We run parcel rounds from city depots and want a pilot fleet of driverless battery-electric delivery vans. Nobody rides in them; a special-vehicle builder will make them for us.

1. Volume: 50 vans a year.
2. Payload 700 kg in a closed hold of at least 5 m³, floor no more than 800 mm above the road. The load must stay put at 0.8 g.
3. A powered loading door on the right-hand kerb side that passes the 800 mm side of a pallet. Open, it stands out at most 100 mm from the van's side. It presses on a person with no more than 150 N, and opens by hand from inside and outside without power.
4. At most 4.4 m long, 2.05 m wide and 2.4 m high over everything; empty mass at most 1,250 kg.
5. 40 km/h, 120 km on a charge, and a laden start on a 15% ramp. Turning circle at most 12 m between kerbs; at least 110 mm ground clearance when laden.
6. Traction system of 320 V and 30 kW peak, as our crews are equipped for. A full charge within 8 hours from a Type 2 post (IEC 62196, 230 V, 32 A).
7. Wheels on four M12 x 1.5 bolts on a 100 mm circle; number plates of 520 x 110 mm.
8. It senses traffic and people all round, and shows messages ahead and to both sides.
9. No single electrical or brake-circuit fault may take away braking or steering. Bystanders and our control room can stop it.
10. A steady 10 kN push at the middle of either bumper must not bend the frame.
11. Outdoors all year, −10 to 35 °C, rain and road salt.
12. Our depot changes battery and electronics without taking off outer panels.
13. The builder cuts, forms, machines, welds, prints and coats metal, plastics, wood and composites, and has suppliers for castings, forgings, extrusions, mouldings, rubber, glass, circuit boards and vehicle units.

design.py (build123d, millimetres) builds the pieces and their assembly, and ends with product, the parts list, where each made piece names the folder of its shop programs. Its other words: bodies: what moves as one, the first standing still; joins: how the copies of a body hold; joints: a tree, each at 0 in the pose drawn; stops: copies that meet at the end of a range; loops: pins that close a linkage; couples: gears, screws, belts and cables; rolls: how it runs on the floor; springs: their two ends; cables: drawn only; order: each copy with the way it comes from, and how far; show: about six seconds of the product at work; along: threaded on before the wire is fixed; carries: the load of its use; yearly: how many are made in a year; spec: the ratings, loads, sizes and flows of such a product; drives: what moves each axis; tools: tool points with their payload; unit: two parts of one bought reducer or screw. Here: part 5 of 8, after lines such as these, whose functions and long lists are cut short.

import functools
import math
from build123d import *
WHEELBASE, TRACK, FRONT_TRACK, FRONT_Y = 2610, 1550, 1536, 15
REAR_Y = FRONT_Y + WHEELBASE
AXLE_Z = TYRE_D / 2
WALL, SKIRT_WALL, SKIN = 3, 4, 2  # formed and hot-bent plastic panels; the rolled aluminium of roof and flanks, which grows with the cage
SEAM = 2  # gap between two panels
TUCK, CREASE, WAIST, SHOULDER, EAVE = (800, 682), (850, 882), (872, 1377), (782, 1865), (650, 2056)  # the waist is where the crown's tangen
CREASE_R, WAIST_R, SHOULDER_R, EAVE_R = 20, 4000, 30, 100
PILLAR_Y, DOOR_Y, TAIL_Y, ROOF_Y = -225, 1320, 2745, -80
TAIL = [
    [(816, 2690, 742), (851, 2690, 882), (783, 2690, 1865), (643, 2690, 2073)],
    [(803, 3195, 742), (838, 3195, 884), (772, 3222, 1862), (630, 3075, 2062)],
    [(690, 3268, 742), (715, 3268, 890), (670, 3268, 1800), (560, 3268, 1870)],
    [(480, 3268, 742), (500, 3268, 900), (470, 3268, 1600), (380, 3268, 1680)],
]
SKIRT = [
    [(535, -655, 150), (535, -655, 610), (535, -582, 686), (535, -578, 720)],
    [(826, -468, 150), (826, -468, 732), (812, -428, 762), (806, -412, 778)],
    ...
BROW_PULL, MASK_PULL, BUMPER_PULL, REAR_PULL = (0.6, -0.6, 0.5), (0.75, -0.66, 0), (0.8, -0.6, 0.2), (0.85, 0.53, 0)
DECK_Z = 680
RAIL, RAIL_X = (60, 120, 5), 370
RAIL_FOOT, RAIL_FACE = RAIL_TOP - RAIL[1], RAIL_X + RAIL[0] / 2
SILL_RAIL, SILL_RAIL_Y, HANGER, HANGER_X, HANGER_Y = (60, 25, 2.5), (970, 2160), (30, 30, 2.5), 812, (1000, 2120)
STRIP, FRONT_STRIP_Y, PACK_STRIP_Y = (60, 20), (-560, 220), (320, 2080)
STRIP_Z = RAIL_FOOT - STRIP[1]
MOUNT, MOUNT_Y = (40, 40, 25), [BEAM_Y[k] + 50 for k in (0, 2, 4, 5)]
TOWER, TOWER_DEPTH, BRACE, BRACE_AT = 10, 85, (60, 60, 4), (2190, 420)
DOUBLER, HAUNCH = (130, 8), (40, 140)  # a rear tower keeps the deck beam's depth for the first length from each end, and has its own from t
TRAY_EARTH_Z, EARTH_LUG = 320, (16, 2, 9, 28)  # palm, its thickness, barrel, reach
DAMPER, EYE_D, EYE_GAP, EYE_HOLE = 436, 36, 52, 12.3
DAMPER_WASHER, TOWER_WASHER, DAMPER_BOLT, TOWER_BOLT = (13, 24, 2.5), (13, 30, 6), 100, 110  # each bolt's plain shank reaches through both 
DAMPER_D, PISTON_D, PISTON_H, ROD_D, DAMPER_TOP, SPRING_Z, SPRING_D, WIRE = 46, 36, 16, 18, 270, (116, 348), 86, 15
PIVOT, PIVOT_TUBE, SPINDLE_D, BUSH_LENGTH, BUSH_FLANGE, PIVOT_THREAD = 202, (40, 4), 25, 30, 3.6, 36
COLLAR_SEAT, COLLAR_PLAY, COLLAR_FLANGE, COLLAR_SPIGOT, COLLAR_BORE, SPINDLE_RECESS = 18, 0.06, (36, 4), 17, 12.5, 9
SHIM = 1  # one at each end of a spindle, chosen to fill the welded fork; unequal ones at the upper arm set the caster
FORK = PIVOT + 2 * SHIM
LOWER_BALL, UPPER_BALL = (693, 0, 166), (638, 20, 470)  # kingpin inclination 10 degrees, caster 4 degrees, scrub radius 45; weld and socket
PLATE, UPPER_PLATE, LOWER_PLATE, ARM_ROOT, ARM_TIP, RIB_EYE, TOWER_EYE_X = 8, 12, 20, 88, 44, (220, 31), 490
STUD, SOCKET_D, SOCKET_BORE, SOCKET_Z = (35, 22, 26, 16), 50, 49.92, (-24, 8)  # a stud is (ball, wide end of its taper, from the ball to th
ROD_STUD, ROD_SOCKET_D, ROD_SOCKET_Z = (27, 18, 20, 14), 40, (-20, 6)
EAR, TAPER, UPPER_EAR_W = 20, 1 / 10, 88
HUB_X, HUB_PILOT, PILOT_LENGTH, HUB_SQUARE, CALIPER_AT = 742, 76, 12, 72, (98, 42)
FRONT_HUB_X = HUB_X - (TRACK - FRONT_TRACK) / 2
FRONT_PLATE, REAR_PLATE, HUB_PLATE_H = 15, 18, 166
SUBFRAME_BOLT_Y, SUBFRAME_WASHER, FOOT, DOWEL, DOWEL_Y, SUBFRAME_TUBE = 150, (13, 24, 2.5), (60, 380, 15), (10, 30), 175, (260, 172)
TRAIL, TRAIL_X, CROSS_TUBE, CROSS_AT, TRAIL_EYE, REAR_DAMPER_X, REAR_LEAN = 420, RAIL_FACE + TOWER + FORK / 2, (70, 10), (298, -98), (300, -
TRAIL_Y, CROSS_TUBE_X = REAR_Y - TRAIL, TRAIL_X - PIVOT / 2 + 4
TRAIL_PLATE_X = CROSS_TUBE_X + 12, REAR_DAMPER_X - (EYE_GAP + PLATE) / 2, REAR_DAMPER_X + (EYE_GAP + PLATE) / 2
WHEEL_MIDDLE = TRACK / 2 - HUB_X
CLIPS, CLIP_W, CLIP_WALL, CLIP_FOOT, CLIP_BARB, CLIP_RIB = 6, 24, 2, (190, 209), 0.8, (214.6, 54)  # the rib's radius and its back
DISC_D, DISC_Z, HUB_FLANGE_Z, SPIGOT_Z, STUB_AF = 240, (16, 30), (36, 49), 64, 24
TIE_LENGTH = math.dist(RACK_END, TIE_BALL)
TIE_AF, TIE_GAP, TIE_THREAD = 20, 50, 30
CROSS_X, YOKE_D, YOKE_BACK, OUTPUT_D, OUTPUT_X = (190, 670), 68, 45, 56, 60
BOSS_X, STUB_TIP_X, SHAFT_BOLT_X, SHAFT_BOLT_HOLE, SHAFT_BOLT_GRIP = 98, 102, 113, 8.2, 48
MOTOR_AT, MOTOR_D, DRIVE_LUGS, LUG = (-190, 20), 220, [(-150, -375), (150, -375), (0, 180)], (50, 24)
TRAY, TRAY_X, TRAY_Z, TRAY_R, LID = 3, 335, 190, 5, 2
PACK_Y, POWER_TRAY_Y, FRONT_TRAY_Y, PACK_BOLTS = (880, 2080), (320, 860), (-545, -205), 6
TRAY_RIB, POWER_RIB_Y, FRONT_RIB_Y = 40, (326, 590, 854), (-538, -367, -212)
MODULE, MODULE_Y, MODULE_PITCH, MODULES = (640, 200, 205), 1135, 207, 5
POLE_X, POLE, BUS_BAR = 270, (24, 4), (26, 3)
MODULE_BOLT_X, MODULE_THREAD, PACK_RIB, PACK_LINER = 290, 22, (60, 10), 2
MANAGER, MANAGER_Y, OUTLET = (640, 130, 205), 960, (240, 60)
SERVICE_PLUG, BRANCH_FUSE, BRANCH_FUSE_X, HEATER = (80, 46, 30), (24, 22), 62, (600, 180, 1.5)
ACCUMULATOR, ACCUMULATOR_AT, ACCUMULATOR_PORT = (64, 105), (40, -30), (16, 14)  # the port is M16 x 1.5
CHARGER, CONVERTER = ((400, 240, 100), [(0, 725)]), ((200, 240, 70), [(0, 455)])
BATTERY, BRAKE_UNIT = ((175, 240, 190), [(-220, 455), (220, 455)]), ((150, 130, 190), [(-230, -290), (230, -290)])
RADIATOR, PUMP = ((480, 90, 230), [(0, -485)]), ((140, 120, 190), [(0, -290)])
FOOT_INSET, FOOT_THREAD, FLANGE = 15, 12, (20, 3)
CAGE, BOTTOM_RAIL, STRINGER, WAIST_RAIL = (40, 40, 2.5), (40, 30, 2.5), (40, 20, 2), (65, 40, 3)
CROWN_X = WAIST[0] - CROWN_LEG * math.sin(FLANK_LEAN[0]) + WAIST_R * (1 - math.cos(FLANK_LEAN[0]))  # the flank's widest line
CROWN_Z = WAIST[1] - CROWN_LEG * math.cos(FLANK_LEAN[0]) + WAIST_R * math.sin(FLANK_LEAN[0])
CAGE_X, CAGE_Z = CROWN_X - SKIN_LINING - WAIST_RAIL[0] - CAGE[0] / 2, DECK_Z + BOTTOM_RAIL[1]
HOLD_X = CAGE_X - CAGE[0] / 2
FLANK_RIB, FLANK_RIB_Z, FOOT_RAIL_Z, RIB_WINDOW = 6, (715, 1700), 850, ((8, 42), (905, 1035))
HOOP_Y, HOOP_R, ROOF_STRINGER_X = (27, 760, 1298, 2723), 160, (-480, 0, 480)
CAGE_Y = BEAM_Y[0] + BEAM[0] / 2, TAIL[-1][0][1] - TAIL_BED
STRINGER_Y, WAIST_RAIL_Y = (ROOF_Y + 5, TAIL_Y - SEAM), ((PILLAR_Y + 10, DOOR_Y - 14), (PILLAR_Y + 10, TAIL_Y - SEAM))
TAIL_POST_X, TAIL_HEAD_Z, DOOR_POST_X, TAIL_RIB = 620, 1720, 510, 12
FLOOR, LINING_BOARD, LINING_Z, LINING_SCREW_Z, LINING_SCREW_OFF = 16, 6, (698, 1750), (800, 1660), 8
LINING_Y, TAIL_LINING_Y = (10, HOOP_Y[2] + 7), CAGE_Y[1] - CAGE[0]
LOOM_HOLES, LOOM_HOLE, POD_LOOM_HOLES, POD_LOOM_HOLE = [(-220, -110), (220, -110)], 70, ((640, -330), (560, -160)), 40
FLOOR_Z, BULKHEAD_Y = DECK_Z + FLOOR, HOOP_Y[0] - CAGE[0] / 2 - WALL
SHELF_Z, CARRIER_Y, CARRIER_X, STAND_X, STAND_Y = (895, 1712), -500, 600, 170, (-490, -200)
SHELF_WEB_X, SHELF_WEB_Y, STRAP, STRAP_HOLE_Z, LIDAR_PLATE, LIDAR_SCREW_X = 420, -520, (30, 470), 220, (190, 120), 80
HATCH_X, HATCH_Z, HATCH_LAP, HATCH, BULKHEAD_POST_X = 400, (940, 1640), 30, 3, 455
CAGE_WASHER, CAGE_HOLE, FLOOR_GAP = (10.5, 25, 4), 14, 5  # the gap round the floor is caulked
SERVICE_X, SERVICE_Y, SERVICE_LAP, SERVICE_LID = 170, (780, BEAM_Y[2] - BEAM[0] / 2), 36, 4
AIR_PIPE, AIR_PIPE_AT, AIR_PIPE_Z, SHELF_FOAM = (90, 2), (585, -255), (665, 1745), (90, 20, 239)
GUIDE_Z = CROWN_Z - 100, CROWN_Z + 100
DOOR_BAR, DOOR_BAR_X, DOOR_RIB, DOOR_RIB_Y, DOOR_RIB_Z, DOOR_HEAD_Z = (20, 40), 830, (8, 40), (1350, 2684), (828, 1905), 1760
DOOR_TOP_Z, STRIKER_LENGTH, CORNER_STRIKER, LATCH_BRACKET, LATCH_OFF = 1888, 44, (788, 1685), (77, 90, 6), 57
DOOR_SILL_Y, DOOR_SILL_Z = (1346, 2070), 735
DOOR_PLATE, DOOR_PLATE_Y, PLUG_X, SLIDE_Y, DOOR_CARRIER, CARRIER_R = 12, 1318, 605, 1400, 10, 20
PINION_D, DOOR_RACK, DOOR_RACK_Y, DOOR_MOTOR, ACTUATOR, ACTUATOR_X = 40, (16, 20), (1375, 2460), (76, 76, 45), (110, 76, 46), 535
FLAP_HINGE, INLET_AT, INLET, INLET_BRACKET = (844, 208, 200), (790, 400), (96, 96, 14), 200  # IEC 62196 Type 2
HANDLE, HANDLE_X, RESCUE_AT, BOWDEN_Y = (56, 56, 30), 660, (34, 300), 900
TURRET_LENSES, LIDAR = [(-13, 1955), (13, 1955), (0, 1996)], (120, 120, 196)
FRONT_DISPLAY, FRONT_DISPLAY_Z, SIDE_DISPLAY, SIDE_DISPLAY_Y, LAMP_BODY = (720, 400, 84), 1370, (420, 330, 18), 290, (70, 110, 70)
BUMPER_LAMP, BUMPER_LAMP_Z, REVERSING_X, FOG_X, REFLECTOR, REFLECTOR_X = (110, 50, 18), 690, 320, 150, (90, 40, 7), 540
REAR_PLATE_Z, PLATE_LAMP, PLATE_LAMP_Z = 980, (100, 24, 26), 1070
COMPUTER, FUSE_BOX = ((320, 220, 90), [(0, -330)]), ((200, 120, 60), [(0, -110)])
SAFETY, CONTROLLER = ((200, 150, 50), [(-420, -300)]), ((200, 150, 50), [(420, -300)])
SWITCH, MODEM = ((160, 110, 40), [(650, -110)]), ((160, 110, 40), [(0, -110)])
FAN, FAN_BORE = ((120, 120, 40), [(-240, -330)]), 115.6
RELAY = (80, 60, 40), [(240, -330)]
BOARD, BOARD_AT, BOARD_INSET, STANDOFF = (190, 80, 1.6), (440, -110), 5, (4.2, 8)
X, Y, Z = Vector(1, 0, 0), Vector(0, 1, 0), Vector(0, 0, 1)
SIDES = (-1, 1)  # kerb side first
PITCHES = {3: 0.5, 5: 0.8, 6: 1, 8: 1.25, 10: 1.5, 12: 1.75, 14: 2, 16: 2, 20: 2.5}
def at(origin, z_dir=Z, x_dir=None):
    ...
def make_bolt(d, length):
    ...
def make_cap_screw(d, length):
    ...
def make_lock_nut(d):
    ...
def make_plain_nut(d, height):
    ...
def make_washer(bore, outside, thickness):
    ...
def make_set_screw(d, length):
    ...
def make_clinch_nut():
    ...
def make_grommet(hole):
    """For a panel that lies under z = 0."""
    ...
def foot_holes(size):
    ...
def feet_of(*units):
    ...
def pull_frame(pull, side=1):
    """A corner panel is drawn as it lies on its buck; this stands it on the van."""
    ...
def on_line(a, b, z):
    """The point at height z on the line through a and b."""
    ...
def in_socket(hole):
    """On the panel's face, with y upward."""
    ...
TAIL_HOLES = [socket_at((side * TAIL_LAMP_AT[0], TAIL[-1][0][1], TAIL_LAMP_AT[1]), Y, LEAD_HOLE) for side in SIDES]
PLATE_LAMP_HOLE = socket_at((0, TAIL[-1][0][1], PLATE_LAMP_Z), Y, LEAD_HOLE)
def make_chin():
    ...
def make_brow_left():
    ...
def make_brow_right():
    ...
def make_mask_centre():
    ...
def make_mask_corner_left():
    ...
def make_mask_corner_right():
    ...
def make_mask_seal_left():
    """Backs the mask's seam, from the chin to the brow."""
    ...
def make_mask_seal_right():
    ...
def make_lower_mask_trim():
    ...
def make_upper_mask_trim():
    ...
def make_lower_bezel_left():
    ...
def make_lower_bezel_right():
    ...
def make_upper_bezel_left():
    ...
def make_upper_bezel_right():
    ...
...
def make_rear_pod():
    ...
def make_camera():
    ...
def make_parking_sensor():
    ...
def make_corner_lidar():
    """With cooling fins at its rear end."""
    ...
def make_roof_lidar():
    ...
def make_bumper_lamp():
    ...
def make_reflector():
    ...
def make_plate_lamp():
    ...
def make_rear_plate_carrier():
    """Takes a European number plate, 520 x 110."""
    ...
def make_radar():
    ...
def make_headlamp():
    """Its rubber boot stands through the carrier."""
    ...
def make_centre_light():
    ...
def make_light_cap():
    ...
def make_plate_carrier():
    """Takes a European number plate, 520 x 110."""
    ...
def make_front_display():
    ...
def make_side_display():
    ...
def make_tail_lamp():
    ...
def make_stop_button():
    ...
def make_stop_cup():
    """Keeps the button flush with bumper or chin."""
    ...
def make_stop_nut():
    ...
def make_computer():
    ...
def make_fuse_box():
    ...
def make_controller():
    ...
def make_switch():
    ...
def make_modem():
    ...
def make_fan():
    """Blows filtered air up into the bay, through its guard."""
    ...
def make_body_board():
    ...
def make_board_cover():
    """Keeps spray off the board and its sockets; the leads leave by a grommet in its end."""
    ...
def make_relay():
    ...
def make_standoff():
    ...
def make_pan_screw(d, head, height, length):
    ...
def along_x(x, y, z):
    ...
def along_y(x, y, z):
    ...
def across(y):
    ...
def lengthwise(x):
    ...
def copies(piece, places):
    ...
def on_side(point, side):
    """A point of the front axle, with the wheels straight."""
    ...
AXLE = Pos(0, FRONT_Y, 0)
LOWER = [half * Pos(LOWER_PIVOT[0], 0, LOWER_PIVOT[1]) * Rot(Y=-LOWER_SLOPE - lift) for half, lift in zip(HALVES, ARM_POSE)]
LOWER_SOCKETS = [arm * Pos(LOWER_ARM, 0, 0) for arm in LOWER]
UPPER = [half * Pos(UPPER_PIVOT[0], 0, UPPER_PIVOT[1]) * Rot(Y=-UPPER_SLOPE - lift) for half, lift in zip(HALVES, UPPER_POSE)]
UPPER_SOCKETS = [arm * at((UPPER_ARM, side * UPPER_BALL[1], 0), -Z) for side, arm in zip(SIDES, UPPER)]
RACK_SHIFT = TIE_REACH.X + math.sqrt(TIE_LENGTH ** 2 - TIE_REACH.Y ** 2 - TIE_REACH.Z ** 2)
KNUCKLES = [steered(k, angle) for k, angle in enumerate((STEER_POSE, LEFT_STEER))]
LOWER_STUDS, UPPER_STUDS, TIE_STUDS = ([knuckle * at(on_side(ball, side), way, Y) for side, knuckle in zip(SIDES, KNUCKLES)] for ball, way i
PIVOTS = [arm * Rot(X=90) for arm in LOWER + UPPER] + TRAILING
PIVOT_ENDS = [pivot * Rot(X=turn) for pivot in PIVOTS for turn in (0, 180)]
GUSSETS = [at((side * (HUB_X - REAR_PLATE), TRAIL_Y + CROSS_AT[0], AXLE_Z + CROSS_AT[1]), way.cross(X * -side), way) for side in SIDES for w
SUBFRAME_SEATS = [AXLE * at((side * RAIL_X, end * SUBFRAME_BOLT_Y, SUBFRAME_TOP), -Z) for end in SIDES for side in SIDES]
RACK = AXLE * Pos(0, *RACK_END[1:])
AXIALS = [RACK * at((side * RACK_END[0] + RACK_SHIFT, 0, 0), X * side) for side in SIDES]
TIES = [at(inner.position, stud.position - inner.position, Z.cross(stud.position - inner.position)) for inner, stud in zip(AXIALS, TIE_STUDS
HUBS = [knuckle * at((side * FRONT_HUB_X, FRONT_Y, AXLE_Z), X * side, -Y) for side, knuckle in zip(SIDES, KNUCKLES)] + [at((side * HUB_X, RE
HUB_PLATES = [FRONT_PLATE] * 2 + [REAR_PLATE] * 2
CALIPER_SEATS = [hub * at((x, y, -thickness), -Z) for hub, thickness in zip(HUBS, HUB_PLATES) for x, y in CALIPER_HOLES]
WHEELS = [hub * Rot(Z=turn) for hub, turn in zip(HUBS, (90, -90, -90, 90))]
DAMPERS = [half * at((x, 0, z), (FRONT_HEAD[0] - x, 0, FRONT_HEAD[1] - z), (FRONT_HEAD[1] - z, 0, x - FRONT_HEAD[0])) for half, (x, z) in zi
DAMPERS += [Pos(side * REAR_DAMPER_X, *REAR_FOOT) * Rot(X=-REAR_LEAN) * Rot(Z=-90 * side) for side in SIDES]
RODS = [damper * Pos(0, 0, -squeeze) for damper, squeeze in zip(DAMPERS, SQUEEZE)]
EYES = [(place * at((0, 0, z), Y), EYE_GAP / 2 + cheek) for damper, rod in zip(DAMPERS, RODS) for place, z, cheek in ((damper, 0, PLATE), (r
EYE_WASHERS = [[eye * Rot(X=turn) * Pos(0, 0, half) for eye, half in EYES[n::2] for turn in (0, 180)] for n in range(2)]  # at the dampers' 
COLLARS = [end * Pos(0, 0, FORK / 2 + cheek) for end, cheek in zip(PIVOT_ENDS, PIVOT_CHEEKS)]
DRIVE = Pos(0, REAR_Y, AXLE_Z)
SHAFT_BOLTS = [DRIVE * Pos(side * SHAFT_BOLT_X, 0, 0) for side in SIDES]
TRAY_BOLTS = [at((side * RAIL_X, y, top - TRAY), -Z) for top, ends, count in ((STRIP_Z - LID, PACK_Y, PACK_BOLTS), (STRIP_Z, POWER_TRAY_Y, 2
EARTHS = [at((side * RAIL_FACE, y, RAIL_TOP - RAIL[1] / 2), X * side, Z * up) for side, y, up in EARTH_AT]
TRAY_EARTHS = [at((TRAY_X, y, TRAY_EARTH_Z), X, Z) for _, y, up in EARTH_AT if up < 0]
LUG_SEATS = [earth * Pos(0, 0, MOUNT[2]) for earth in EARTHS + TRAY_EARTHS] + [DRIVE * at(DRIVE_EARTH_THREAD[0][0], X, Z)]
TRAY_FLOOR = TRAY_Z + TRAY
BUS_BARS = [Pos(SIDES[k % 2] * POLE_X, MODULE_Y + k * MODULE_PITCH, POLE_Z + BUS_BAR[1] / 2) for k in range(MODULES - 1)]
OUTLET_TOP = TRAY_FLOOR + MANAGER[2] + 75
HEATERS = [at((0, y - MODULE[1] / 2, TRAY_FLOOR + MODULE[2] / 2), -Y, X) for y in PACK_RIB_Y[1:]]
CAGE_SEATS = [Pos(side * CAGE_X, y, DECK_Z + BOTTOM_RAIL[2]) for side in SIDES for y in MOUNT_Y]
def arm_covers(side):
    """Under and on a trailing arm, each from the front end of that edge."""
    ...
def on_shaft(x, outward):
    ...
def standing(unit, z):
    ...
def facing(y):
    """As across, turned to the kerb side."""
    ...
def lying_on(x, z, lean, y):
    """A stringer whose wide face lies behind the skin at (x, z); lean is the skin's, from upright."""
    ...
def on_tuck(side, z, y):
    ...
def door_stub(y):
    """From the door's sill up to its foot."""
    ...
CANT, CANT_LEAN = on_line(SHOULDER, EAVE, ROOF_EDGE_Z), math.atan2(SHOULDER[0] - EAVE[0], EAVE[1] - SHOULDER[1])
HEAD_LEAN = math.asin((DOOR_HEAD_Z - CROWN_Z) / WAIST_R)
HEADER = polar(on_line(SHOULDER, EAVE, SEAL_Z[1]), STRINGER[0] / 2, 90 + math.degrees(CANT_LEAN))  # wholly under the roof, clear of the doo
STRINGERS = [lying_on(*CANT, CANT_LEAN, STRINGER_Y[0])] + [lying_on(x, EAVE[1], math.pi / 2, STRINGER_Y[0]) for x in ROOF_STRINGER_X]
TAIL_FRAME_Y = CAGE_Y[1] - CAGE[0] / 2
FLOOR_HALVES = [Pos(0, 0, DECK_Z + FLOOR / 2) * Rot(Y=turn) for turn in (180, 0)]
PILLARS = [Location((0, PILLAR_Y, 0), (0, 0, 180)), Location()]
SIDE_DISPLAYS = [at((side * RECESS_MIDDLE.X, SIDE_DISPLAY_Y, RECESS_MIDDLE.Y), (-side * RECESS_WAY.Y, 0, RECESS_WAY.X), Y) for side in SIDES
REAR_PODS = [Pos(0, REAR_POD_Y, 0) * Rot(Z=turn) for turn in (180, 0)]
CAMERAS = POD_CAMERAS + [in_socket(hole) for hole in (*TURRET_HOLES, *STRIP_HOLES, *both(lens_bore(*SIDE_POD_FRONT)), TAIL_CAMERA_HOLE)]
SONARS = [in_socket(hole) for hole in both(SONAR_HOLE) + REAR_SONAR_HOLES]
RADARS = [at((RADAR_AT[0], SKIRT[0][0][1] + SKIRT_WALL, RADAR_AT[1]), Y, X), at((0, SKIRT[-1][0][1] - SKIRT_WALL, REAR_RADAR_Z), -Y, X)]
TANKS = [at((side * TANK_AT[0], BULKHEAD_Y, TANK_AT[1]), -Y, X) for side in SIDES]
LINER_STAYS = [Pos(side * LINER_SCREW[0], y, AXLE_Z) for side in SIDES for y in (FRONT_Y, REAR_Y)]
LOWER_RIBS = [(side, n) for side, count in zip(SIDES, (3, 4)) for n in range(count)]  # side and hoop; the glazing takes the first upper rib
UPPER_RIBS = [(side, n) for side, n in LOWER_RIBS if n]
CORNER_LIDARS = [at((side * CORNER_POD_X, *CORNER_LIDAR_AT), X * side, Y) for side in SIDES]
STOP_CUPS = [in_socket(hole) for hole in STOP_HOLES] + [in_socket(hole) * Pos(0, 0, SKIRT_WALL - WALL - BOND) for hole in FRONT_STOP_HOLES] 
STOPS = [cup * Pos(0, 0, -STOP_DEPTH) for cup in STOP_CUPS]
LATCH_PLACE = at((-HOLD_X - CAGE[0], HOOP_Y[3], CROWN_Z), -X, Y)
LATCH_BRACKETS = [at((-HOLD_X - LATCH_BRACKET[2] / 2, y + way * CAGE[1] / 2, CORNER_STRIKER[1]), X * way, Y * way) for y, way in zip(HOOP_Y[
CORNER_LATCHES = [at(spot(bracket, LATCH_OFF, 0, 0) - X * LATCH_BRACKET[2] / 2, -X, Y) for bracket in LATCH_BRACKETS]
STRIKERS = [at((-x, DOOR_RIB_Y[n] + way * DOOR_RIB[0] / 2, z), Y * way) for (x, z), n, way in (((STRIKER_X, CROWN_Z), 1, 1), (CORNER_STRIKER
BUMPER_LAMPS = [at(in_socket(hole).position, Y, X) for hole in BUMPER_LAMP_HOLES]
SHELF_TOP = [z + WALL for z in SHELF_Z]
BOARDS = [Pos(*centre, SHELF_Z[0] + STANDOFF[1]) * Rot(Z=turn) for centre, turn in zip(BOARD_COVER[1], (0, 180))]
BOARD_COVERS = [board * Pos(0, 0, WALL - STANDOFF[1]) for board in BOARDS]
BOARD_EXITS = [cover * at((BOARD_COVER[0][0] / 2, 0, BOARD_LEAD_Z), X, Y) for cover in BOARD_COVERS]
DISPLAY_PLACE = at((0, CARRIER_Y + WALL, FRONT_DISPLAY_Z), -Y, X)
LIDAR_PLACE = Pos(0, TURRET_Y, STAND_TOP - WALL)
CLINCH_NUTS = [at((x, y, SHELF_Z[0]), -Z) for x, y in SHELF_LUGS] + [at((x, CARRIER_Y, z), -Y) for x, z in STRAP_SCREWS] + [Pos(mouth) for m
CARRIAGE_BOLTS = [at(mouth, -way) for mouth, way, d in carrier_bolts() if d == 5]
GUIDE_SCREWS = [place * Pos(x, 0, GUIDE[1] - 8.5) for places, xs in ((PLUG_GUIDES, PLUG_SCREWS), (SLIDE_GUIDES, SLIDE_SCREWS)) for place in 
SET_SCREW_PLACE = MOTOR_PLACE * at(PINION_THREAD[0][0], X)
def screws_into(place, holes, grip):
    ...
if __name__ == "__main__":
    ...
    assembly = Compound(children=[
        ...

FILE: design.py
        *copies(make_front_strip(), [along_y(side * RAIL_X, FRONT_STRIP_Y[0], STRIP_Z + STRIP[1] / 2) for side in SIDES]),  # Front strip
        *copies(make_pack_strip(), [along_y(side * RAIL_X, PACK_STRIP_Y[0], STRIP_Z + STRIP[1] / 2) for side in SIDES]),  # Pack strip
        *copies(make_body_mount(), [Pos(side * CAGE_X, y, DECK_Z - MOUNT[2]) for side in SIDES for y in MOUNT_Y]),  # Body mount
        *copies(make_body_mount(), EARTHS),  # Earth block
        *copies(make_body_mount(), TRAY_EARTHS),  # Tray earth block
        *copies(make_earth_lug(), LUG_SEATS),  # Earth lug
        *copies(make_bolt(10, 16), [seat * Pos(0, 0, EARTH_LUG[1]) for seat in LUG_SEATS]),  # Earth bolt
        *copies(make_front_tower(), [across(FRONT_Y + end * (EYE_GAP + TOWER) / 2) for end in SIDES]),  # Front tower
        *copies(make_rear_tower(), [lengthwise(side * (REAR_DAMPER_X + end * (EYE_GAP + TOWER) / 2)) for side in SIDES for end in SIDES]),  # Rear tower
        *copies(make_tower_doubler(), [Pos(side * REAR_DAMPER_X, 0, 0) * across(y + end * DOUBLER[1] / 2) for side in SIDES for y, end in zip(TOWER_Y, SIDES)]),  # Tower doubler
        *copies(make_arm_bracket(), [lengthwise(side * (TRAIL_X + end * (FORK + TOWER) / 2)) for side in SIDES for end in SIDES]),  # Arm bracket
        *copies(make_bracket_brace(), [along_x(side * TRAIL_X - FORK / 2, *BRACE_AT) for side in SIDES]),  # Bracket brace
        *copies(make_drive_tube(), [along_x(-DRIVE_TUBE / 2, REAR_Y + y, RAIL_FOOT + BRACE[1] / 2) for _, y in DRIVE_LUGS[1:]]),  # Drive tube
        *copies(make_subframe_plate(), [across(FRONT_Y + end * (FORK + PLATE) / 2) for end in SIDES]),  # Subframe plate
        *copies(make_subframe_tube(), [along_y(side * SUBFRAME_TUBE[0], FRONT_Y - FORK / 2, SUBFRAME_TUBE[1]) for side in SIDES]),  # Subframe tube
        *copies(make_subframe_web(), [along_x(side * RAIL_X, FRONT_Y, 0) for side in SIDES]),  # Subframe web
        *copies(make_subframe_foot(), [AXLE * Pos(side * RAIL_X, 0, STRIP_Z - FOOT[2] / 2) for side in SIDES]),  # Subframe foot
        *copies(make_dowel(), [AXLE * Pos(side * RAIL_X, DOWEL_Y, SUBFRAME_TOP) for side in SIDES]),  # Subframe dowel
        *copies(make_washer(*SUBFRAME_WASHER), SUBFRAME_SEATS),  # Subframe washer
        *copies(make_bolt(12, 35), [seat * Pos(0, 0, SUBFRAME_WASHER[2]) for seat in SUBFRAME_SEATS]),  # Subframe bolt
        *copies(make_pivot_tube(), [pivot * Pos(0, 0, -PIVOT_LENGTH / 2) for pivot in PIVOTS]),  # Pivot tube
        *copies(make_pivot_bush(), [end * Pos(0, 0, -PIVOT_LENGTH / 2) for end in PIVOT_ENDS]),  # Pivot bush
        *copies(make_pivot_spindle(), [pivot * Pos(0, 0, -PIVOT / 2) for pivot in PIVOTS]),  # Pivot spindle
        *copies(make_washer(COLLAR_SEAT + 0.2, PIVOT_TUBE[0], SHIM), [end * Pos(0, 0, PIVOT / 2) for end in PIVOT_ENDS]),  # Pivot shim
        *copies(make_pivot_collar(), COLLARS),  # Pivot collar
        *copies(make_bolt(12, 45), [collar * Pos(0, 0, COLLAR_FLANGE[1]) for collar in COLLARS]),  # Pivot bolt
        *copies(make_lower_wishbone(), LOWER),  # Lower wishbone
        *copies(make_wishbone_rib(), [arm * across(end * (EYE_GAP + PLATE) / 2) for arm in LOWER for end in SIDES]),  # Wishbone rib
        *copies(make_upper_wishbone(), [arm * Rot(X=turn) for arm, turn in zip(UPPER, (180, 0))]),  # Upper wishbone
        *copies(make_lower_ball_socket(), LOWER_SOCKETS),  # Lower ball socket
        *copies(make_ball_stud(), LOWER_STUDS),  # Lower ball stud
        *copies(make_ball_socket(), UPPER_SOCKETS),  # Ball socket
        *copies(make_ball_stud(), UPPER_STUDS),  # Ball stud
        *copies(make_lock_nut(STUD[3]), [stud * Pos(0, 0, STUD[2] + EAR) for stud in LOWER_STUDS + UPPER_STUDS]),  # Stud nut
        *copies(make_front_hub_plate(), [knuckle * at((side * (FRONT_HUB_X - FRONT_PLATE / 2), FRONT_Y, AXLE_Z), -X, -Y) for side, knuckle in zip(SIDES, KNUCKLES)]),  # Front hub plate
        KNUCKLES[0] * Pos(on_side((*LOWER_BALL[:2], EAR_Z[0]), -1)) * make_steering_arm_right(),  # Steering arm right-1
        KNUCKLES[1] * Pos(on_side((*LOWER_BALL[:2], EAR_Z[0]), 1)) * make_steering_arm_left(),  # Steering arm left-1
        *copies(make_upper_ear(), [knuckle * at(on_side((*UPPER_BALL[:2], EAR_Z[1]), side), Z, X * side) for side, knuckle in zip(SIDES, KNUCKLES)]),  # Upper ear
        *copies(make_trailing_plate(), [along_x(side * x, TRAIL_Y, AXLE_Z) for side in SIDES for x in TRAIL_PLATE_X]),  # Trailing plate
        *copies(make_arm_cover(), [place for side in SIDES for place in arm_covers(side)]),  # Arm cover
        *copies(make_cross_tube(), [at((side * CROSS_TUBE_X, TRAIL_Y + CROSS_AT[0], AXLE_Z + CROSS_AT[1]), X * side) for side in SIDES]),  # Cross tube
        *copies(make_tube_plug(), [at((side * x, TRAIL_Y + CROSS_AT[0], AXLE_Z + CROSS_AT[1]), X * side * out) for side in SIDES for x, out in zip((CROSS_TUBE_X, HUB_X), SIDES)]),  # Tube plug
        *copies(make_rear_hub_plate(), [along_x(side * (HUB_X - REAR_PLATE / 2), REAR_Y, AXLE_Z) for side in SIDES]),  # Rear hub plate
        *copies(make_hub_gusset(), GUSSETS),  # Hub gusset
        *copies(make_damper_tube(), DAMPERS),  # Damper tube
        *copies(make_damper_rod(), RODS),  # Damper rod
        *copies(make_bump_spacer(), RODS[:2]),  # Bump spacer
        DAMPERS[0] * Pos(0, 0, SPRING_Z[0]) * make_inner_coil_spring(),  # Inner coil spring-1
        *copies(make_coil_spring(), [damper * Pos(0, 0, SPRING_Z[0]) for damper in DAMPERS[1:]]),  # Coil spring
        *copies(make_washer(*TOWER_WASHER[:2], SHIM), [eye * Rot(X=turn) * Pos(0, 0, EYE_GAP / 2 - SHIM) for eye, _ in EYES for turn in (0, 180)]),  # Damper shim
        *copies(make_washer(*DAMPER_WASHER), EYE_WASHERS[0]),  # Damper washer
        *copies(make_washer(*TOWER_WASHER), EYE_WASHERS[1]),  # Tower washer
        *copies(make_bolt(12, DAMPER_BOLT), [seat * Pos(0, 0, DAMPER_WASHER[2]) for seat in EYE_WASHERS[0][::2]]),  # Damper bolt
        *copies(make_bolt(12, TOWER_BOLT), [seat * Pos(0, 0, TOWER_WASHER[2]) for seat in EYE_WASHERS[1][::2]]),  # Tower bolt
        *copies(make_lock_nut(12), [eye * at((0, 0, -half - washer[2]), -Z) for (eye, half), washer in zip(EYES, (DAMPER_WASHER, TOWER_WASHER) * 4)]),  # Damper nut
        *copies(make_hub_housing(), HUBS),  # Hub housing
        *copies(make_hub(), HUBS),  # Hub
        *copies(make_bolt(12, 30), [hub * at((x, y, -thickness), -Z) for hub, thickness in zip(HUBS, HUB_PLATES) for x, y in HUB_HOLES]),  # Hub bolt
        *copies(make_brake_disc(), HUBS),  # Brake disc
        *copies(make_caliper(), HUBS),  # Caliper
        *copies(make_washer(10.5, 20, 2), CALIPER_SEATS[:4]),  # Caliper washer
        *copies(make_bolt(10, 30), [seat * Pos(0, 0, 2) for seat in CALIPER_SEATS[:4]] + CALIPER_SEATS[4:]),  # Caliper bolt
        *copies(make_rim(), WHEELS),  # Rim
        *copies(make_tyre(), WHEELS),  # Tyre
        *copies(make_wheel_bolt(), [hub * Pos(x, y, WHEEL_TOP) for hub in HUBS for x, y in WHEEL_HOLES]),  # Wheel bolt

        *copies(make_wheel_face(), [wheel * Pos(0, 0, WHEEL_MIDDLE) for wheel in WHEELS]),  # Wheel face
        *copies(make_face_clip(), [wheel * Pos(0, 0, WHEEL_MIDDLE) * Rot(Z=360 / CLIPS * (n + 0.5)) for wheel in WHEELS for n in range(CLIPS)]),  # Face clip
        *copies(make_hub_cap(), WHEELS),  # Hub cap
        RACK * make_rack_housing(),  # Rack housing-1
        RACK * Pos(RACK_SHIFT, 0, 0) * make_rack_bar(),  # Rack bar-1
        *copies(make_bolt(10, 40), [AXLE * at((x, SUBFRAME_Y + 16, z), Y) for x, z in RACK_HOLES]),  # Rack bolt
        *copies(make_lock_nut(10), [AXLE * at((x, FORK / 2, z), -Y) for x, z in RACK_HOLES]),  # Rack nut
        *copies(make_axial_socket(), AXIALS),  # Axial socket
        *copies(make_axial_stud(), TIES),  # Axial stud
        *copies(make_tie_rod(), [tie * Pos(0, 0, TIE_GAP) for tie in TIES]),  # Tie rod
        *copies(make_plain_nut(12, 6), [tie * Pos(0, 0, z) for tie in TIES for z in (TIE_GAP - 6, TIE_LENGTH - TIE_GAP)]),  # Toe nut
        *copies(make_rod_end(), [tie * at((0, 0, TIE_LENGTH), -Y, Z) for tie in TIES]),  # Rod end
        *copies(make_rod_end_stud(), TIE_STUDS),  # Rod end stud
        *copies(make_lock_nut(ROD_STUD[3]), [stud * Pos(0, 0, ROD_STUD[2] + EAR) for stud in TIE_STUDS]),  # Rod end nut
        DRIVE * make_drive_unit(),  # Drive unit-1
        *copies(make_drive_output(), on_shaft(0, 1)),  # Drive output
        *copies(make_bolt(12, 45), [at((x, REAR_Y + y, RAIL_FOOT + BRACE[2])) for x, y in DRIVE_LUGS]),  # Drive bolt
        *copies(make_lock_nut(12), [at((x, REAR_Y + y, RAIL_FOOT - LUG[1]), -Z) for x, y in DRIVE_LUGS]),  # Drive nut
        *copies(make_inner_yoke(), on_shaft(CROSS_X[0], -1)),  # Inner yoke
        *copies(make_bolt(8, 60), [place * Pos(0, 0, SHAFT_BOLT_GRIP / 2) for place in SHAFT_BOLTS]),  # Shaft bolt
        *copies(make_lock_nut(8), [place * at((0, 0, -SHAFT_BOLT_GRIP / 2), -Z) for place in SHAFT_BOLTS]),  # Shaft nut
        *copies(make_shaft_cross(), on_shaft(CROSS_X[0], 1) + on_shaft(CROSS_X[1], 1)),  # Shaft cross
        *copies(make_shaft_tube(), on_shaft(CROSS_X[0], 1)),  # Shaft tube
        *copies(make_shaft_slider(), on_shaft(CROSS_X[1], -1)),  # Shaft slider
        *copies(make_outer_yoke(), on_shaft(CROSS_X[1], 1)),  # Outer yoke
        *copies(make_lock_nut(20), [hub * Pos(0, 0, SPIGOT_Z) for hub in HUBS[2:]]),  # Axle nut
        Location() * make_pack_tray(),  # Pack tray-1
        *copies(make_pack_end(), [across(y) for y in (PACK_Y[0] + 8, PACK_Y[1] - 8)]),  # Pack end
        *copies(make_module(), [Pos(0, MODULE_Y + k * MODULE_PITCH, TRAY_FLOOR) for k in range(MODULES)]),  # Module
        Pos(0, MANAGER_Y, TRAY_FLOOR) * make_pack_manager(),  # Pack manager-1
        Pos(0, MANAGER_Y, OUTLET_TOP) * make_service_plug(),  # Service plug-1
        *copies(make_branch_fuse(), [Pos(side * BRANCH_FUSE_X, MANAGER_Y, OUTLET_TOP) for side in SIDES]),  # Branch fuse
        *copies(make_module_heater(), HEATERS),  # Module heater
        *copies(make_bus_bar(), BUS_BARS),  # Bus bar
        *copies(make_bolt(8, 16), [place * Pos(0, y, BUS_BAR[1] / 2) for place in BUS_BARS for y in (0, MODULE_PITCH)]),  # Pole bolt
        Pos(0, 0, STRIP_Z - LID / 2) * make_pack_lid(),  # Pack lid-1
        Pos(0, 0, STRIP_Z - LID - PACK_LINER / 2) * make_pack_liner(),  # Pack liner-1
        *copies(make_pack_rib(), [along_x(-MODULE[0] / 2, y, TRAY_Z - PACK_RIB[1] / 2) for y in PACK_RIB_Y]),  # Pack rib
        Pos(0, 0, SKID_Z + TRAY / 2) * make_skid_plate(),  # Skid plate-1
        *copies(make_bolt(10, 35), [at((x, y, SKID_Z), -Z) for x, y, _ in MODULE_HOLES]),  # Module bolt
        Location() * make_power_tray(),  # Power tray-1
        Location() * make_front_tray(),  # Front tray-1
        *copies(make_tray_rib(), [across(y) for y in POWER_RIB_Y + FRONT_RIB_Y]),  # Tray rib
        *copies(make_bolt(10, 20), TRAY_BOLTS),  # Tray bolt
        *copies(make_charger(), standing(CHARGER, TRAY_FLOOR)),  # Charger
        *copies(make_converter(), standing(CONVERTER, TRAY_FLOOR)),  # Converter
        *copies(make_battery(), standing(BATTERY, TRAY_FLOOR)),  # Battery
        *copies(make_radiator(), standing(RADIATOR, TRAY_FLOOR)),  # Radiator
        *copies(make_coolant_pump(), standing(PUMP, TRAY_FLOOR)),  # Coolant pump
        *copies(make_brake_unit(), standing(BRAKE_UNIT, TRAY_FLOOR)),  # Brake unit
        *copies(make_accumulator(), [place * Pos(*ACCUMULATOR_AT, BRAKE_UNIT[0][2]) for place in standing(BRAKE_UNIT, TRAY_FLOOR)]),  # Brake accumulator
        *copies(make_cap_screw(6, 12), [at((x, y, TRAY_Z), -Z) for x, y in feet_of(CHARGER, CONVERTER, BATTERY, RADIATOR, PUMP, BRAKE_UNIT)]),  # Tray screw
        *copies(make_floor_front(), FLOOR_HALVES),  # Floor front
        *copies(make_floor_middle(), FLOOR_HALVES),  # Floor middle
        *copies(make_floor_door(), FLOOR_HALVES),  # Floor door
        *copies(make_floor_rear(), FLOOR_HALVES),  # Floor rear
        Pos(0, 0, FLOOR_Z + SERVICE_LID / 2) * make_service_lid(),  # Service lid-1
        *copies(make_pan_screw(4.8, 9.1, 4, 16), [Pos(side * x, y, FLOOR_Z + SERVICE_LID) for side in SIDES for x, y in SERVICE_SCREWS]),  # Service screw
        *copies(make_arch_liner_right(), [Pos(0, y, AXLE_Z) for y in (FRONT_Y, REAR_Y)]),  # Arch liner right
        *copies(make_arch_liner_left(), [Pos(0, y, AXLE_Z) for y in (FRONT_Y, REAR_Y)]),  # Arch liner left
        *copies(make_pan_screw(4.8, 9.1, 4, 13), [stay * at(Vector(STAY_HOLE[0][0]) - Y * WALL, -Y) for stay in LINER_STAYS]),  # Liner screw
        *copies(make_bottom_rail(), [along_y(side * CAGE_X, CAGE_Y[0], DECK_Z + BOTTOM_RAIL[1] / 2) for side in SIDES]),  # Bottom rail
        *copies(make_washer(*CAGE_WASHER), CAGE_SEATS),  # Cage washer
        *copies(make_cap_screw(10, 25), [seat * Pos(0, 0, CAGE_WASHER[2]) for seat in CAGE_SEATS]),  # Cage bolt
        *copies(make_hoop(), [facing(HOOP_Y[0]), across(HOOP_Y[1]), across(HOOP_Y[2])]),  # Hoop
        across(HOOP_Y[3]) * make_latch_hoop(),  # Latch hoop-1
        *copies(make_roof_stringer(), STRINGERS),  # Roof stringer
        lying_on(-CANT[0], CANT[1], CANT_LEAN, STRINGER_Y[0]) * make_cant_rail(),  # Cant rail-1
        lying_on(-HEADER[0], HEADER[1], CANT_LEAN, HOOP_Y[2]) * make_door_header(),  # Door header-1
        Location() * make_threshold(),  # Threshold-1
        along_y(-HOLD_X - CAGE[0] - WAIST_RAIL[0] / 2, WAIST_RAIL_Y[0][0], CROWN_Z) * make_waist_rail_right(),  # Waist rail right-1
        along_y(HOLD_X + CAGE[0] + WAIST_RAIL[0] / 2, WAIST_RAIL_Y[1][0], CROWN_Z) * make_waist_rail_left(),  # Waist rail left-1
        on_tuck(-1, FOOT_RAIL_Z, WAIST_RAIL_Y[0][0]) * make_foot_rail_right(),  # Foot rail right-1
        on_tuck(1, FOOT_RAIL_Z, WAIST_RAIL_Y[1][0]) * make_foot_rail_left(),  # Foot rail left-1
        *copies(make_lower_flank_rib(), [(facing, across)[side > 0](HOOP_Y[n]) for side, n in LOWER_RIBS]),  # Lower flank rib
        *copies(make_upper_flank_rib(), [(facing, across)[side > 0](HOOP_Y[n]) for side, n in UPPER_RIBS]),  # Upper flank rib
        along_x(-HOLD_X, TAIL_FRAME_Y, DECK_Z + CAGE[1] / 2) * make_tail_bar(),  # Tail bar-1
        *copies(make_tail_post(), [Pos(side * TAIL_POST_X, TAIL_FRAME_Y, DECK_Z + CAGE[1]) for side in SIDES]),  # Tail post
        along_x(-TAIL_POST_X - CAGE[0] / 2, TAIL_FRAME_Y, TAIL_HEAD_Z + CAGE[1] / 2) * make_tail_head(),  # Tail head-1
        *copies(make_tail_rib(), [turn(TAIL_Y - SEAM + TAIL_RIB / 2) for turn in (facing, across)]),  # Tail rib
        Pos(-DOOR_POST_X, HOOP_Y[2], FLOOR_Z) * make_door_post(),  # Door post-1
        across(DOOR_PLATE_Y + DOOR_PLATE / 2) * make_door_plate(),  # Door plate-1
        across(BULKHEAD_Y + WALL / 2) * make_bulkhead(),  # Bulkhead-1
        along_x(-HOOP_FACE, BULKHEAD_Y - CAGE[0] / 2, CAGE_Z + CAGE[1] / 2) * make_bulkhead_foot(),  # Bulkhead foot-1
        *copies(make_door_post(), [Pos(side * BULKHEAD_POST_X, HOOP_Y[0], FLOOR_Z) * Rot(Z=180) for side in SIDES]),  # Bulkhead post
        across(BULKHEAD_Y + WALL + HATCH / 2) * make_hatch(),  # Hatch-1
        *copies(make_pan_screw(4.8, 9.1, 4, 13), [at((x, BULKHEAD_Y + WALL + HATCH, z), Y) for x, z in HATCH_SCREWS]),  # Hatch screw
        TANKS[0] * make_tank(),  # Brake reservoir-1
        TANKS[1] * make_tank(),  # Header tank-1
        *copies(make_cap_screw(6, 12), [at((x, BULKHEAD_Y + WALL, z), Y) for x, z in TANK_SCREWS]),  # Tank screw
        Pos(0, 0, SHELF_Z[0] + WALL / 2) * make_lower_shelf(),  # Lower shelf-1
        Pos(0, 0, SHELF_Z[1] + WALL / 2) * make_upper_shelf(),  # Upper shelf-1
        *copies(make_shelf_web(), [lengthwise(side * SHELF_WEB_X) for side in SIDES]),  # Shelf web
        *copies(make_air_pipe(), [Pos(side * AIR_PIPE_AT[0], AIR_PIPE_AT[1], AIR_PIPE_Z[0]) for side in SIDES]),  # Air pipe
        *copies(make_shelf_foam(), [along_y(side * (CREASE[0] - SKIN - SHELF_FOAM[0] / 2), BULKHEAD_Y - SHELF_FOAM[2], SHELF_TOP[0] + SHELF_FOAM[1] / 2) for side in SIDES]),  # Shelf foam
        *copies(make_carrier_post(), [at((side * SHELF_WEB_X, CARRIER_Y + WALL + STRINGER[0] / 2, SHELF_TOP[0]), Z, Y) for side in SIDES]),  # Carrier post
        across(CARRIER_Y + WALL / 2) * make_mask_carrier(),  # Mask carrier-1
        Location() * make_lidar_stand(),  # Lidar stand-1
        *copies(make_clinch_nut(), CLINCH_NUTS),  # Clinch nut
        *copies(make_grommet(LOOM_HOLE), [Pos(x, y, SHELF_TOP[0]) for x, y in LOOM_HOLES]),  # Loom grommet
        *copies(make_grommet(POD_LOOM_HOLE), [Pos(x, y, top) for n, top in enumerate(SHELF_TOP) for x, y, _ in pod_loom_holes(n)] + BOARD_EXITS),  # Shelf grommet
        *copies(make_front_lining(), [lengthwise(side * (HOLD_X - LINING_BOARD / 2)) for side in SIDES]),  # Front lining
        *copies(make_pan_screw(4.8, 9.1, 4, 16), [at((side * (HOLD_X - LINING_BOARD), y, z), X * -side) for side in SIDES for y, z in LINING_SCREWS]),  # Lining screw
        lengthwise(LINING_BOARD / 2 - HOLD_X) * make_rear_lining_right(),  # Rear lining right-1
        lengthwise(HOLD_X - LINING_BOARD / 2) * make_rear_lining_left(),  # Rear lining left-1
        across(TAIL_LINING_Y - LINING_BOARD / 2) * make_tail_lining(),  # Tail lining-1
        *copies(make_computer(), standing(COMPUTER, SHELF_TOP[0])),  # Computer
        *copies(make_fuse_box(), standing(FUSE_BOX, SHELF_TOP[0])),  # Fuse box
        *copies(make_controller(), standing(SAFETY, SHELF_TOP[0])),  # Safety controller
        *copies(make_controller(), standing(CONTROLLER, SHELF_TOP[0])),  # Vehicle controller
        *copies(make_switch(), standing(SWITCH, SHELF_TOP[0])),  # Ethernet switch
        *copies(make_fan(), standing(FAN, SHELF_TOP[0])),  # Bay fan
        *copies(make_relay(), standing(RELAY, SHELF_TOP[0])),  # Door relay
        *copies(make_board_cover(), BOARD_COVERS),  # Board cover
        *copies(make_modem(), standing(MODEM, SHELF_TOP[1])),  # Modem
        *copies(make_cap_screw(6, 12), [at((x, y, SHELF_Z[1]), -Z) for x, y in feet_of(MODEM)]),  # Modem screw
        *copies(make_cap_screw(6, 12), [Pos(x, y, SHELF_TOP[0] + FLANGE[1]) for x, y in SHELF_LUGS]),  # Shelf screw
        *copies(make_body_board(), BOARDS),  # Body board
        *copies(make_standoff(), [board * Pos(x, y, -STANDOFF[1]) for board in BOARDS for x, y in BOARD_HOLES]),  # Standoff
        *copies(make_pan_screw(3, 5.6, 2.4, 6), [board * Pos(x, y, BOARD[2]) for board in BOARDS for x, y in BOARD_HOLES]),  # Board screw
        *copies(make_headlamp(), lamp_places()),  # Headlamp
        DISPLAY_PLACE * make_front_display(),  # Front display-1
        *copies(make_display_strap(), [DISPLAY_PLACE * Pos(side * STRAP_X, 0, -WALL / 2) for side in SIDES]),  # Display strap
        *copies(make_cap_screw(6, 12), screws_into(DISPLAY_PLACE, foot_holes(FRONT_DISPLAY), WALL)),  # Display screw
        *copies(make_cap_screw(6, 12), [at((x, CARRIER_Y + 2 * WALL, z), Y) for x, z in STRAP_SCREWS]),  # Strap screw
        *copies(make_cap_screw(6, 12), [at(point + Y * WALL, Y) for point in lamp_screws()]),  # Lamp screw
        *copies(make_plug_guide(), PLUG_GUIDES),  # Plug guide
        *copies(make_carriage(), PLUG_GUIDES),  # Plug carriage
        *copies(make_slide_guide(), SLIDE_GUIDES),  # Slide guide
        *copies(make_carriage(), SLIDE_GUIDES),  # Slide carriage
        *copies(make_cap_screw(5, 20), GUIDE_SCREWS),  # Guide screw
        Location() * make_door_carrier(),  # Door carrier-1
        *copies(make_washer(5.3, 10, 1), CARRIAGE_BOLTS),  # Carriage washer
        *copies(make_cap_screw(5, 16), [place * Pos(0, 0, 1) for place in CARRIAGE_BOLTS]),  # Carriage screw
        *copies(make_cap_screw(6, 20), [at(mouth, -way) for mouth, way, d in carrier_bolts() if d == 6]),  # Carrier screw
        ACTUATOR_PLACE * make_plug_actuator(),  # Plug actuator-1
        ACTUATOR_PLACE * make_actuator_rod(),  # Actuator rod-1
        *copies(make_cap_screw(6, 20), screws_into(ACTUATOR_PLACE, ACTUATOR_THREADS, DOOR_PLATE)),  # Actuator screw
        MOTOR_PLACE * make_door_motor(),  # Door motor-1
        MOTOR_PLACE * make_door_shaft(),  # Door motor shaft-1
        MOTOR_PLACE * make_door_pinion(),  # Door pinion-1
        SET_SCREW_PLACE * make_set_screw(5, 8),  # Pinion screw-1
        along_y(PINION.X, DOOR_RACK_Y[0], GUIDE_Z[0] + (DOOR_BAR[1] + DOOR_RACK[1]) / 2) * make_door_rack(),  # Door rack-1
        *copies(make_cap_screw(5, 50), [at((PINION.X, y, GUIDE_Z[0] - DOOR_BAR[1] / 2), -Z) for y in RACK_SCREWS]),  # Door rack screw
        along_y(PINION.X, DOOR_BAR_Y[0], GUIDE_Z[0]) * make_door_bar_lower(),  # Door bar lower-1
        along_y(PINION.X, DOOR_BAR_Y[0], GUIDE_Z[1]) * make_door_bar_upper(),  # Door bar upper-1
        lying_on(WAIST_R * (1 - math.cos(HEAD_LEAN)) - CROWN_X, DOOR_HEAD_Z, HEAD_LEAN, DOOR_BAR_Y[0]) * make_door_head(),  # Door head-1
        lying_on(-on_line(SHOULDER, EAVE, DOOR_TOP_Z)[0], DOOR_TOP_Z, CANT_LEAN, DOOR_BAR_Y[0]) * make_door_head(),  # Door top-1
        on_tuck(-1, FOOT_RAIL_Z, DOOR_BAR_Y[0]) * make_door_head(),  # Door foot-1
        on_tuck(-1, DOOR_SILL_Z, DOOR_SILL_Y[0]) * make_door_sill(),  # Door sill-1
        *copies(make_door_stub(), [door_stub(y - end * STRINGER[0]) for y, end in zip(DOOR_SILL_Y, SIDES)]),  # Door stub
        *copies(make_door_rib(), [facing(y) for y in DOOR_RIB_Y]),  # Door rib
        *copies(make_striker(), STRIKERS),  # Striker
        *copies(make_lock_nut(8), [place * at((0, 0, -DOOR_RIB[0]), -Z) for place in STRIKERS]),  # Striker nut
        LATCH_PLACE * make_door_latch(),  # Door latch-1
        *copies(make_cap_screw(6, 12), screws_into(LATCH_PLACE, LATCH_THREADS, CAGE[2])),  # Latch screw
        *copies(make_latch_bracket(), LATCH_BRACKETS),  # Latch bracket
        *copies(make_corner_latch(), CORNER_LATCHES),  # Corner latch
        *copies(make_cap_screw(6, 16), [screw for place in CORNER_LATCHES for screw in screws_into(place, LATCH_THREADS, LATCH_BRACKET[2])]),  # Corner latch screw
        HANDLE_PLACE * make_handle(),  # Inside handle-1
        *copies(make_cap_screw(6, 20), screws_into(HANDLE_PLACE, foot_holes(HANDLE), DOOR_PLATE)),  # Handle screw
        Location() * make_front_seal(),  # Front seal-1
        Location() * make_rear_seal(),  # Rear seal-1
        Location() * make_head_seal(),  # Head seal-1

        Location() * make_sill_seal(),  # Sill seal-1
        Location() * make_door_skin(),  # Door skin-1
        Location() * make_roof(),  # Roof-1
        Location() * make_front_panel_right(),  # Front panel right-1
        Location() * make_front_panel_left(),  # Front panel left-1
        Location() * make_rear_panel_left(),  # Rear panel left-1
        Location() * make_flank_seam(),  # Flank seam-1
        Location() * make_roof_seam(),  # Roof seam-1
        across(TAIL_Y) * make_tail_seam(),  # Tail seam-1
        *copies(make_tail_bead(), [turn(TAIL_Y + TAIL_RIB / 2) for turn in (facing, across)]),  # Tail bead
        Location() * make_pillar_foot_right(),  # Pillar foot right-1
        Location() * make_pillar_foot_left(),  # Pillar foot left-1
        *copies(make_pillar_head(), PILLARS),  # Pillar head
        *copies(make_pillar_glass(), PILLARS),  # Pillar glass
        Location() * make_glazing_right(),  # Glazing right-1
        Location() * make_glazing_left(),  # Glazing left-1
        *copies(make_side_display(), SIDE_DISPLAYS),  # Side display
        Location() * make_tail_middle(),  # Tail middle-1
        Location() * make_tail_corner_right(),  # Tail corner right-1
        Location() * make_tail_corner_left(),  # Tail corner left-1
        *copies(make_tail_lamp(), [at(in_socket(hole).position, Y, X) for hole in TAIL_HOLES]),  # Tail lamp
        at((0, TAIL[-1][0][1] + WALL / 2, REAR_PLATE_Z), Y, X) * make_rear_plate_carrier(),  # Rear plate carrier-1
        at(in_socket(PLATE_LAMP_HOLE).position, Y, X) * make_plate_lamp(),  # Plate lamp-1
        *copies(make_bumper_lamp(), BUMPER_LAMPS[:2]),  # Reversing lamp
        BUMPER_LAMPS[2] * make_bumper_lamp(),  # Fog lamp-1
        *copies(make_reflector(), [at((side * REFLECTOR_X, SKIRT[-1][0][1], BUMPER_LAMP_Z + 20), Y, X) for side in SIDES]),  # Reflector
        Location() * make_chin(),  # Chin-1
        pull_frame(BROW_PULL, -1) * make_brow_right(),  # Brow right-1
        pull_frame(BROW_PULL) * make_brow_left(),  # Brow left-1
        Location() * make_mask_centre(),  # Mask centre-1
        pull_frame(MASK_PULL, -1) * make_mask_corner_right(),  # Mask corner right-1
        pull_frame(MASK_PULL) * make_mask_corner_left(),  # Mask corner left-1
        Location() * make_mask_seal_right(),  # Mask seal right-1
        Location() * make_mask_seal_left(),  # Mask seal left-1
        Location() * make_lower_mask_trim(),  # Lower mask trim-1
        Location() * make_upper_mask_trim(),  # Upper mask trim-1
        Location() * make_glazing_trim_right(),  # Glazing trim right-1
        Location() * make_glazing_trim_left(),  # Glazing trim left-1
        Location() * make_lower_bezel_right(),  # Lower bezel right-1
        Location() * make_lower_bezel_left(),  # Lower bezel left-1
        Location() * make_upper_bezel_right(),  # Upper bezel right-1
        Location() * make_upper_bezel_left(),  # Upper bezel left-1
        Location() * make_centre_light(),  # Centre light-1
        Location() * make_light_cap(),  # Light cap-1
        Location() * make_roof_cap_right(),  # Roof cap right-1
        Location() * make_roof_cap_left(),  # Roof cap left-1
        Location() * make_scoop(),  # Scoop-1
        across(ROOF_Y - SEAM - WALL / 2) * make_scoop_back(),  # Scoop back-1
        LIDAR_PLACE * make_roof_lidar(),  # Roof lidar-1
        LIDAR_PLACE * Pos(0, 0, -WALL / 2) * make_lidar_plate(),  # Lidar plate-1
        *copies(make_cap_screw(6, 12), screws_into(LIDAR_PLACE, foot_holes(LIDAR), WALL) + screws_into(LIDAR_PLACE, [((side * LIDAR_SCREW_X, 0, 0), Z) for side in SIDES], WALL)),  # Lidar screw
        Location() * make_turret(),  # Turret-1
        Location() * make_turret_pane(),  # Turret pane-1
        Location() * make_roof_pod_right(),  # Roof pod right-1
        Location() * make_roof_pod_left(),  # Roof pod left-1
        Location() * make_side_pod_right(),  # Side pod right-1
        Location() * make_side_pod_left(),  # Side pod left-1
        Location() * make_corner_pod_right(),  # Corner pod right-1
        Location() * make_corner_pod_left(),  # Corner pod left-1
        *copies(make_rear_pod(), REAR_PODS),  # Rear pod
        *copies(make_corner_lidar(), CORNER_LIDARS),  # Corner lidar
        *copies(make_camera(), CAMERAS),  # Camera
        *copies(make_parking_sensor(), SONARS),  # Parking sensor
        *copies(make_radar(), RADARS),  # Radar
        Location() * make_bumper_middle(),  # Bumper middle-1
        Location() * make_bumper_strip(),  # Bumper strip-1
        Location() * make_strip_head(),  # Strip head-1
        pull_frame(BUMPER_PULL, -1) * make_bumper_corner_right(),  # Bumper corner right-1
        pull_frame(BUMPER_PULL) * make_bumper_corner_left(),  # Bumper corner left-1
        Location() * make_valance(),  # Valance-1
        Location() * make_plate_carrier(),  # Plate carrier-1
        Location() * make_sill_front_right(),  # Sill front right-1
        Location() * make_sill_front_left(),  # Sill front left-1
        Location() * make_sill_middle_right(),  # Sill middle right-1
        Location() * make_sill_middle_left(),  # Sill middle left-1
        Location() * make_sill_rear_right(),  # Sill rear right-1
        Location() * make_sill_rear_left(),  # Sill rear left-1
        pull_frame(REAR_PULL, -1) * make_rear_corner_right(),  # Rear corner right-1
        pull_frame(REAR_PULL) * make_rear_corner_left(),  # Rear corner left-1
        Location() * make_rear_bumper(),  # Rear bumper-1
        *copies(make_stop_cup(), STOP_CUPS),  # Stop cup
        *copies(make_stop_button(), STOPS),  # Stop button
        *copies(make_stop_nut(), [stop * at((0, 0, -SKIRT_WALL), -Z) for stop in STOPS]),  # Stop nut
        Location() * make_inlet_bracket(),  # Inlet bracket-1
        *copies(make_sill_hanger(), [Pos(-INLET_X - HANGER[0] / 2, INLET_AT[0] + end * (INLET_BRACKET - HANGER[1]) / 2, HANGER_Z[0]) for end in SIDES]),  # Inlet hanger
        INLET_PLACE * make_inlet(),  # Charging inlet-1
        *copies(make_cap_screw(6, 10), screws_into(INLET_PLACE, INLET_THREADS, WALL) + screws_into(HINGE_PLACE, HINGE_THREADS, WALL)),  # Inlet screw
        RESCUE_PLACES[0] * make_handle(),  # Outside release-1
        RESCUE_PLACES[1] * make_handle(),  # Main switch-1
        *copies(make_cap_screw(6, 10), screws_into(Location(), RESCUE_THREADS, WALL)),  # Rescue screw
        HINGE_PLACE * make_hinge_leaf(),  # Hinge leaf-1
        HINGE_PLACE * make_hinge_flap(),  # Hinge flap-1
        Location() * make_charge_flap(),  # Charge flap-1
        Location() * make_flap_tab(),  # Flap tab-1
    ])


# ================================================================ the product
TUBE, SHEET, STEEL = "aluminium 6061-T6", "aluminium 5052-H32", "structural steel S355"
GREEN, GLOSS_BLACK, GRAPHITE, SILVER, FRAME_BLACK = "#12a58a paint", "#0b0c12 paint", "#3b3a40 paint", "#c9cbcf paint", "#1c1c1e paint"
CORNERS = ["front right", "front left", "rear right", "rear left"]


def made(material, finish, *names):
    return {name: {"folder": name.lower().replace(" ", "_"), "material": material, "finish": finish} for name in names}


def unit(title, material, finish, grams, **words):
    return {"bought": title, "material": material, "finish": finish, "grams": grams, **words}


def standard(title, *names):
    return {name: {"bought": title} for name in names}


def xyz(vector):
    return [round(value, 4) + 0.0 for value in Vector(vector)]


def tapped(holes, pitch=None):
    return [{"male": False, "d": d, "pitch": pitch or PITCHES[d], "from": xyz(mouth), "to": xyz(Vector(mouth) + way * depth)} for mouth, way, d, depth in holes]


def threaded(d, start, end, way=Z, pitch=None):
    return [{"male": True, "d": d, "pitch": pitch or PITCHES[d], "from": xyz(way * start), "to": xyz(way * end)}]


def cased_unit(title, size, grams, finish="aluminium"):
    return unit(title, "aluminium", finish, grams, threads=tapped(foot_holes(size)))


def each(name, count, first=1):
    return [f"{name}-{k}" for k in range(first, first + count)]


def lot(name, k, count=1):
    """The k-th set of count copies, from 0."""
    return each(name, count, k * count + 1)
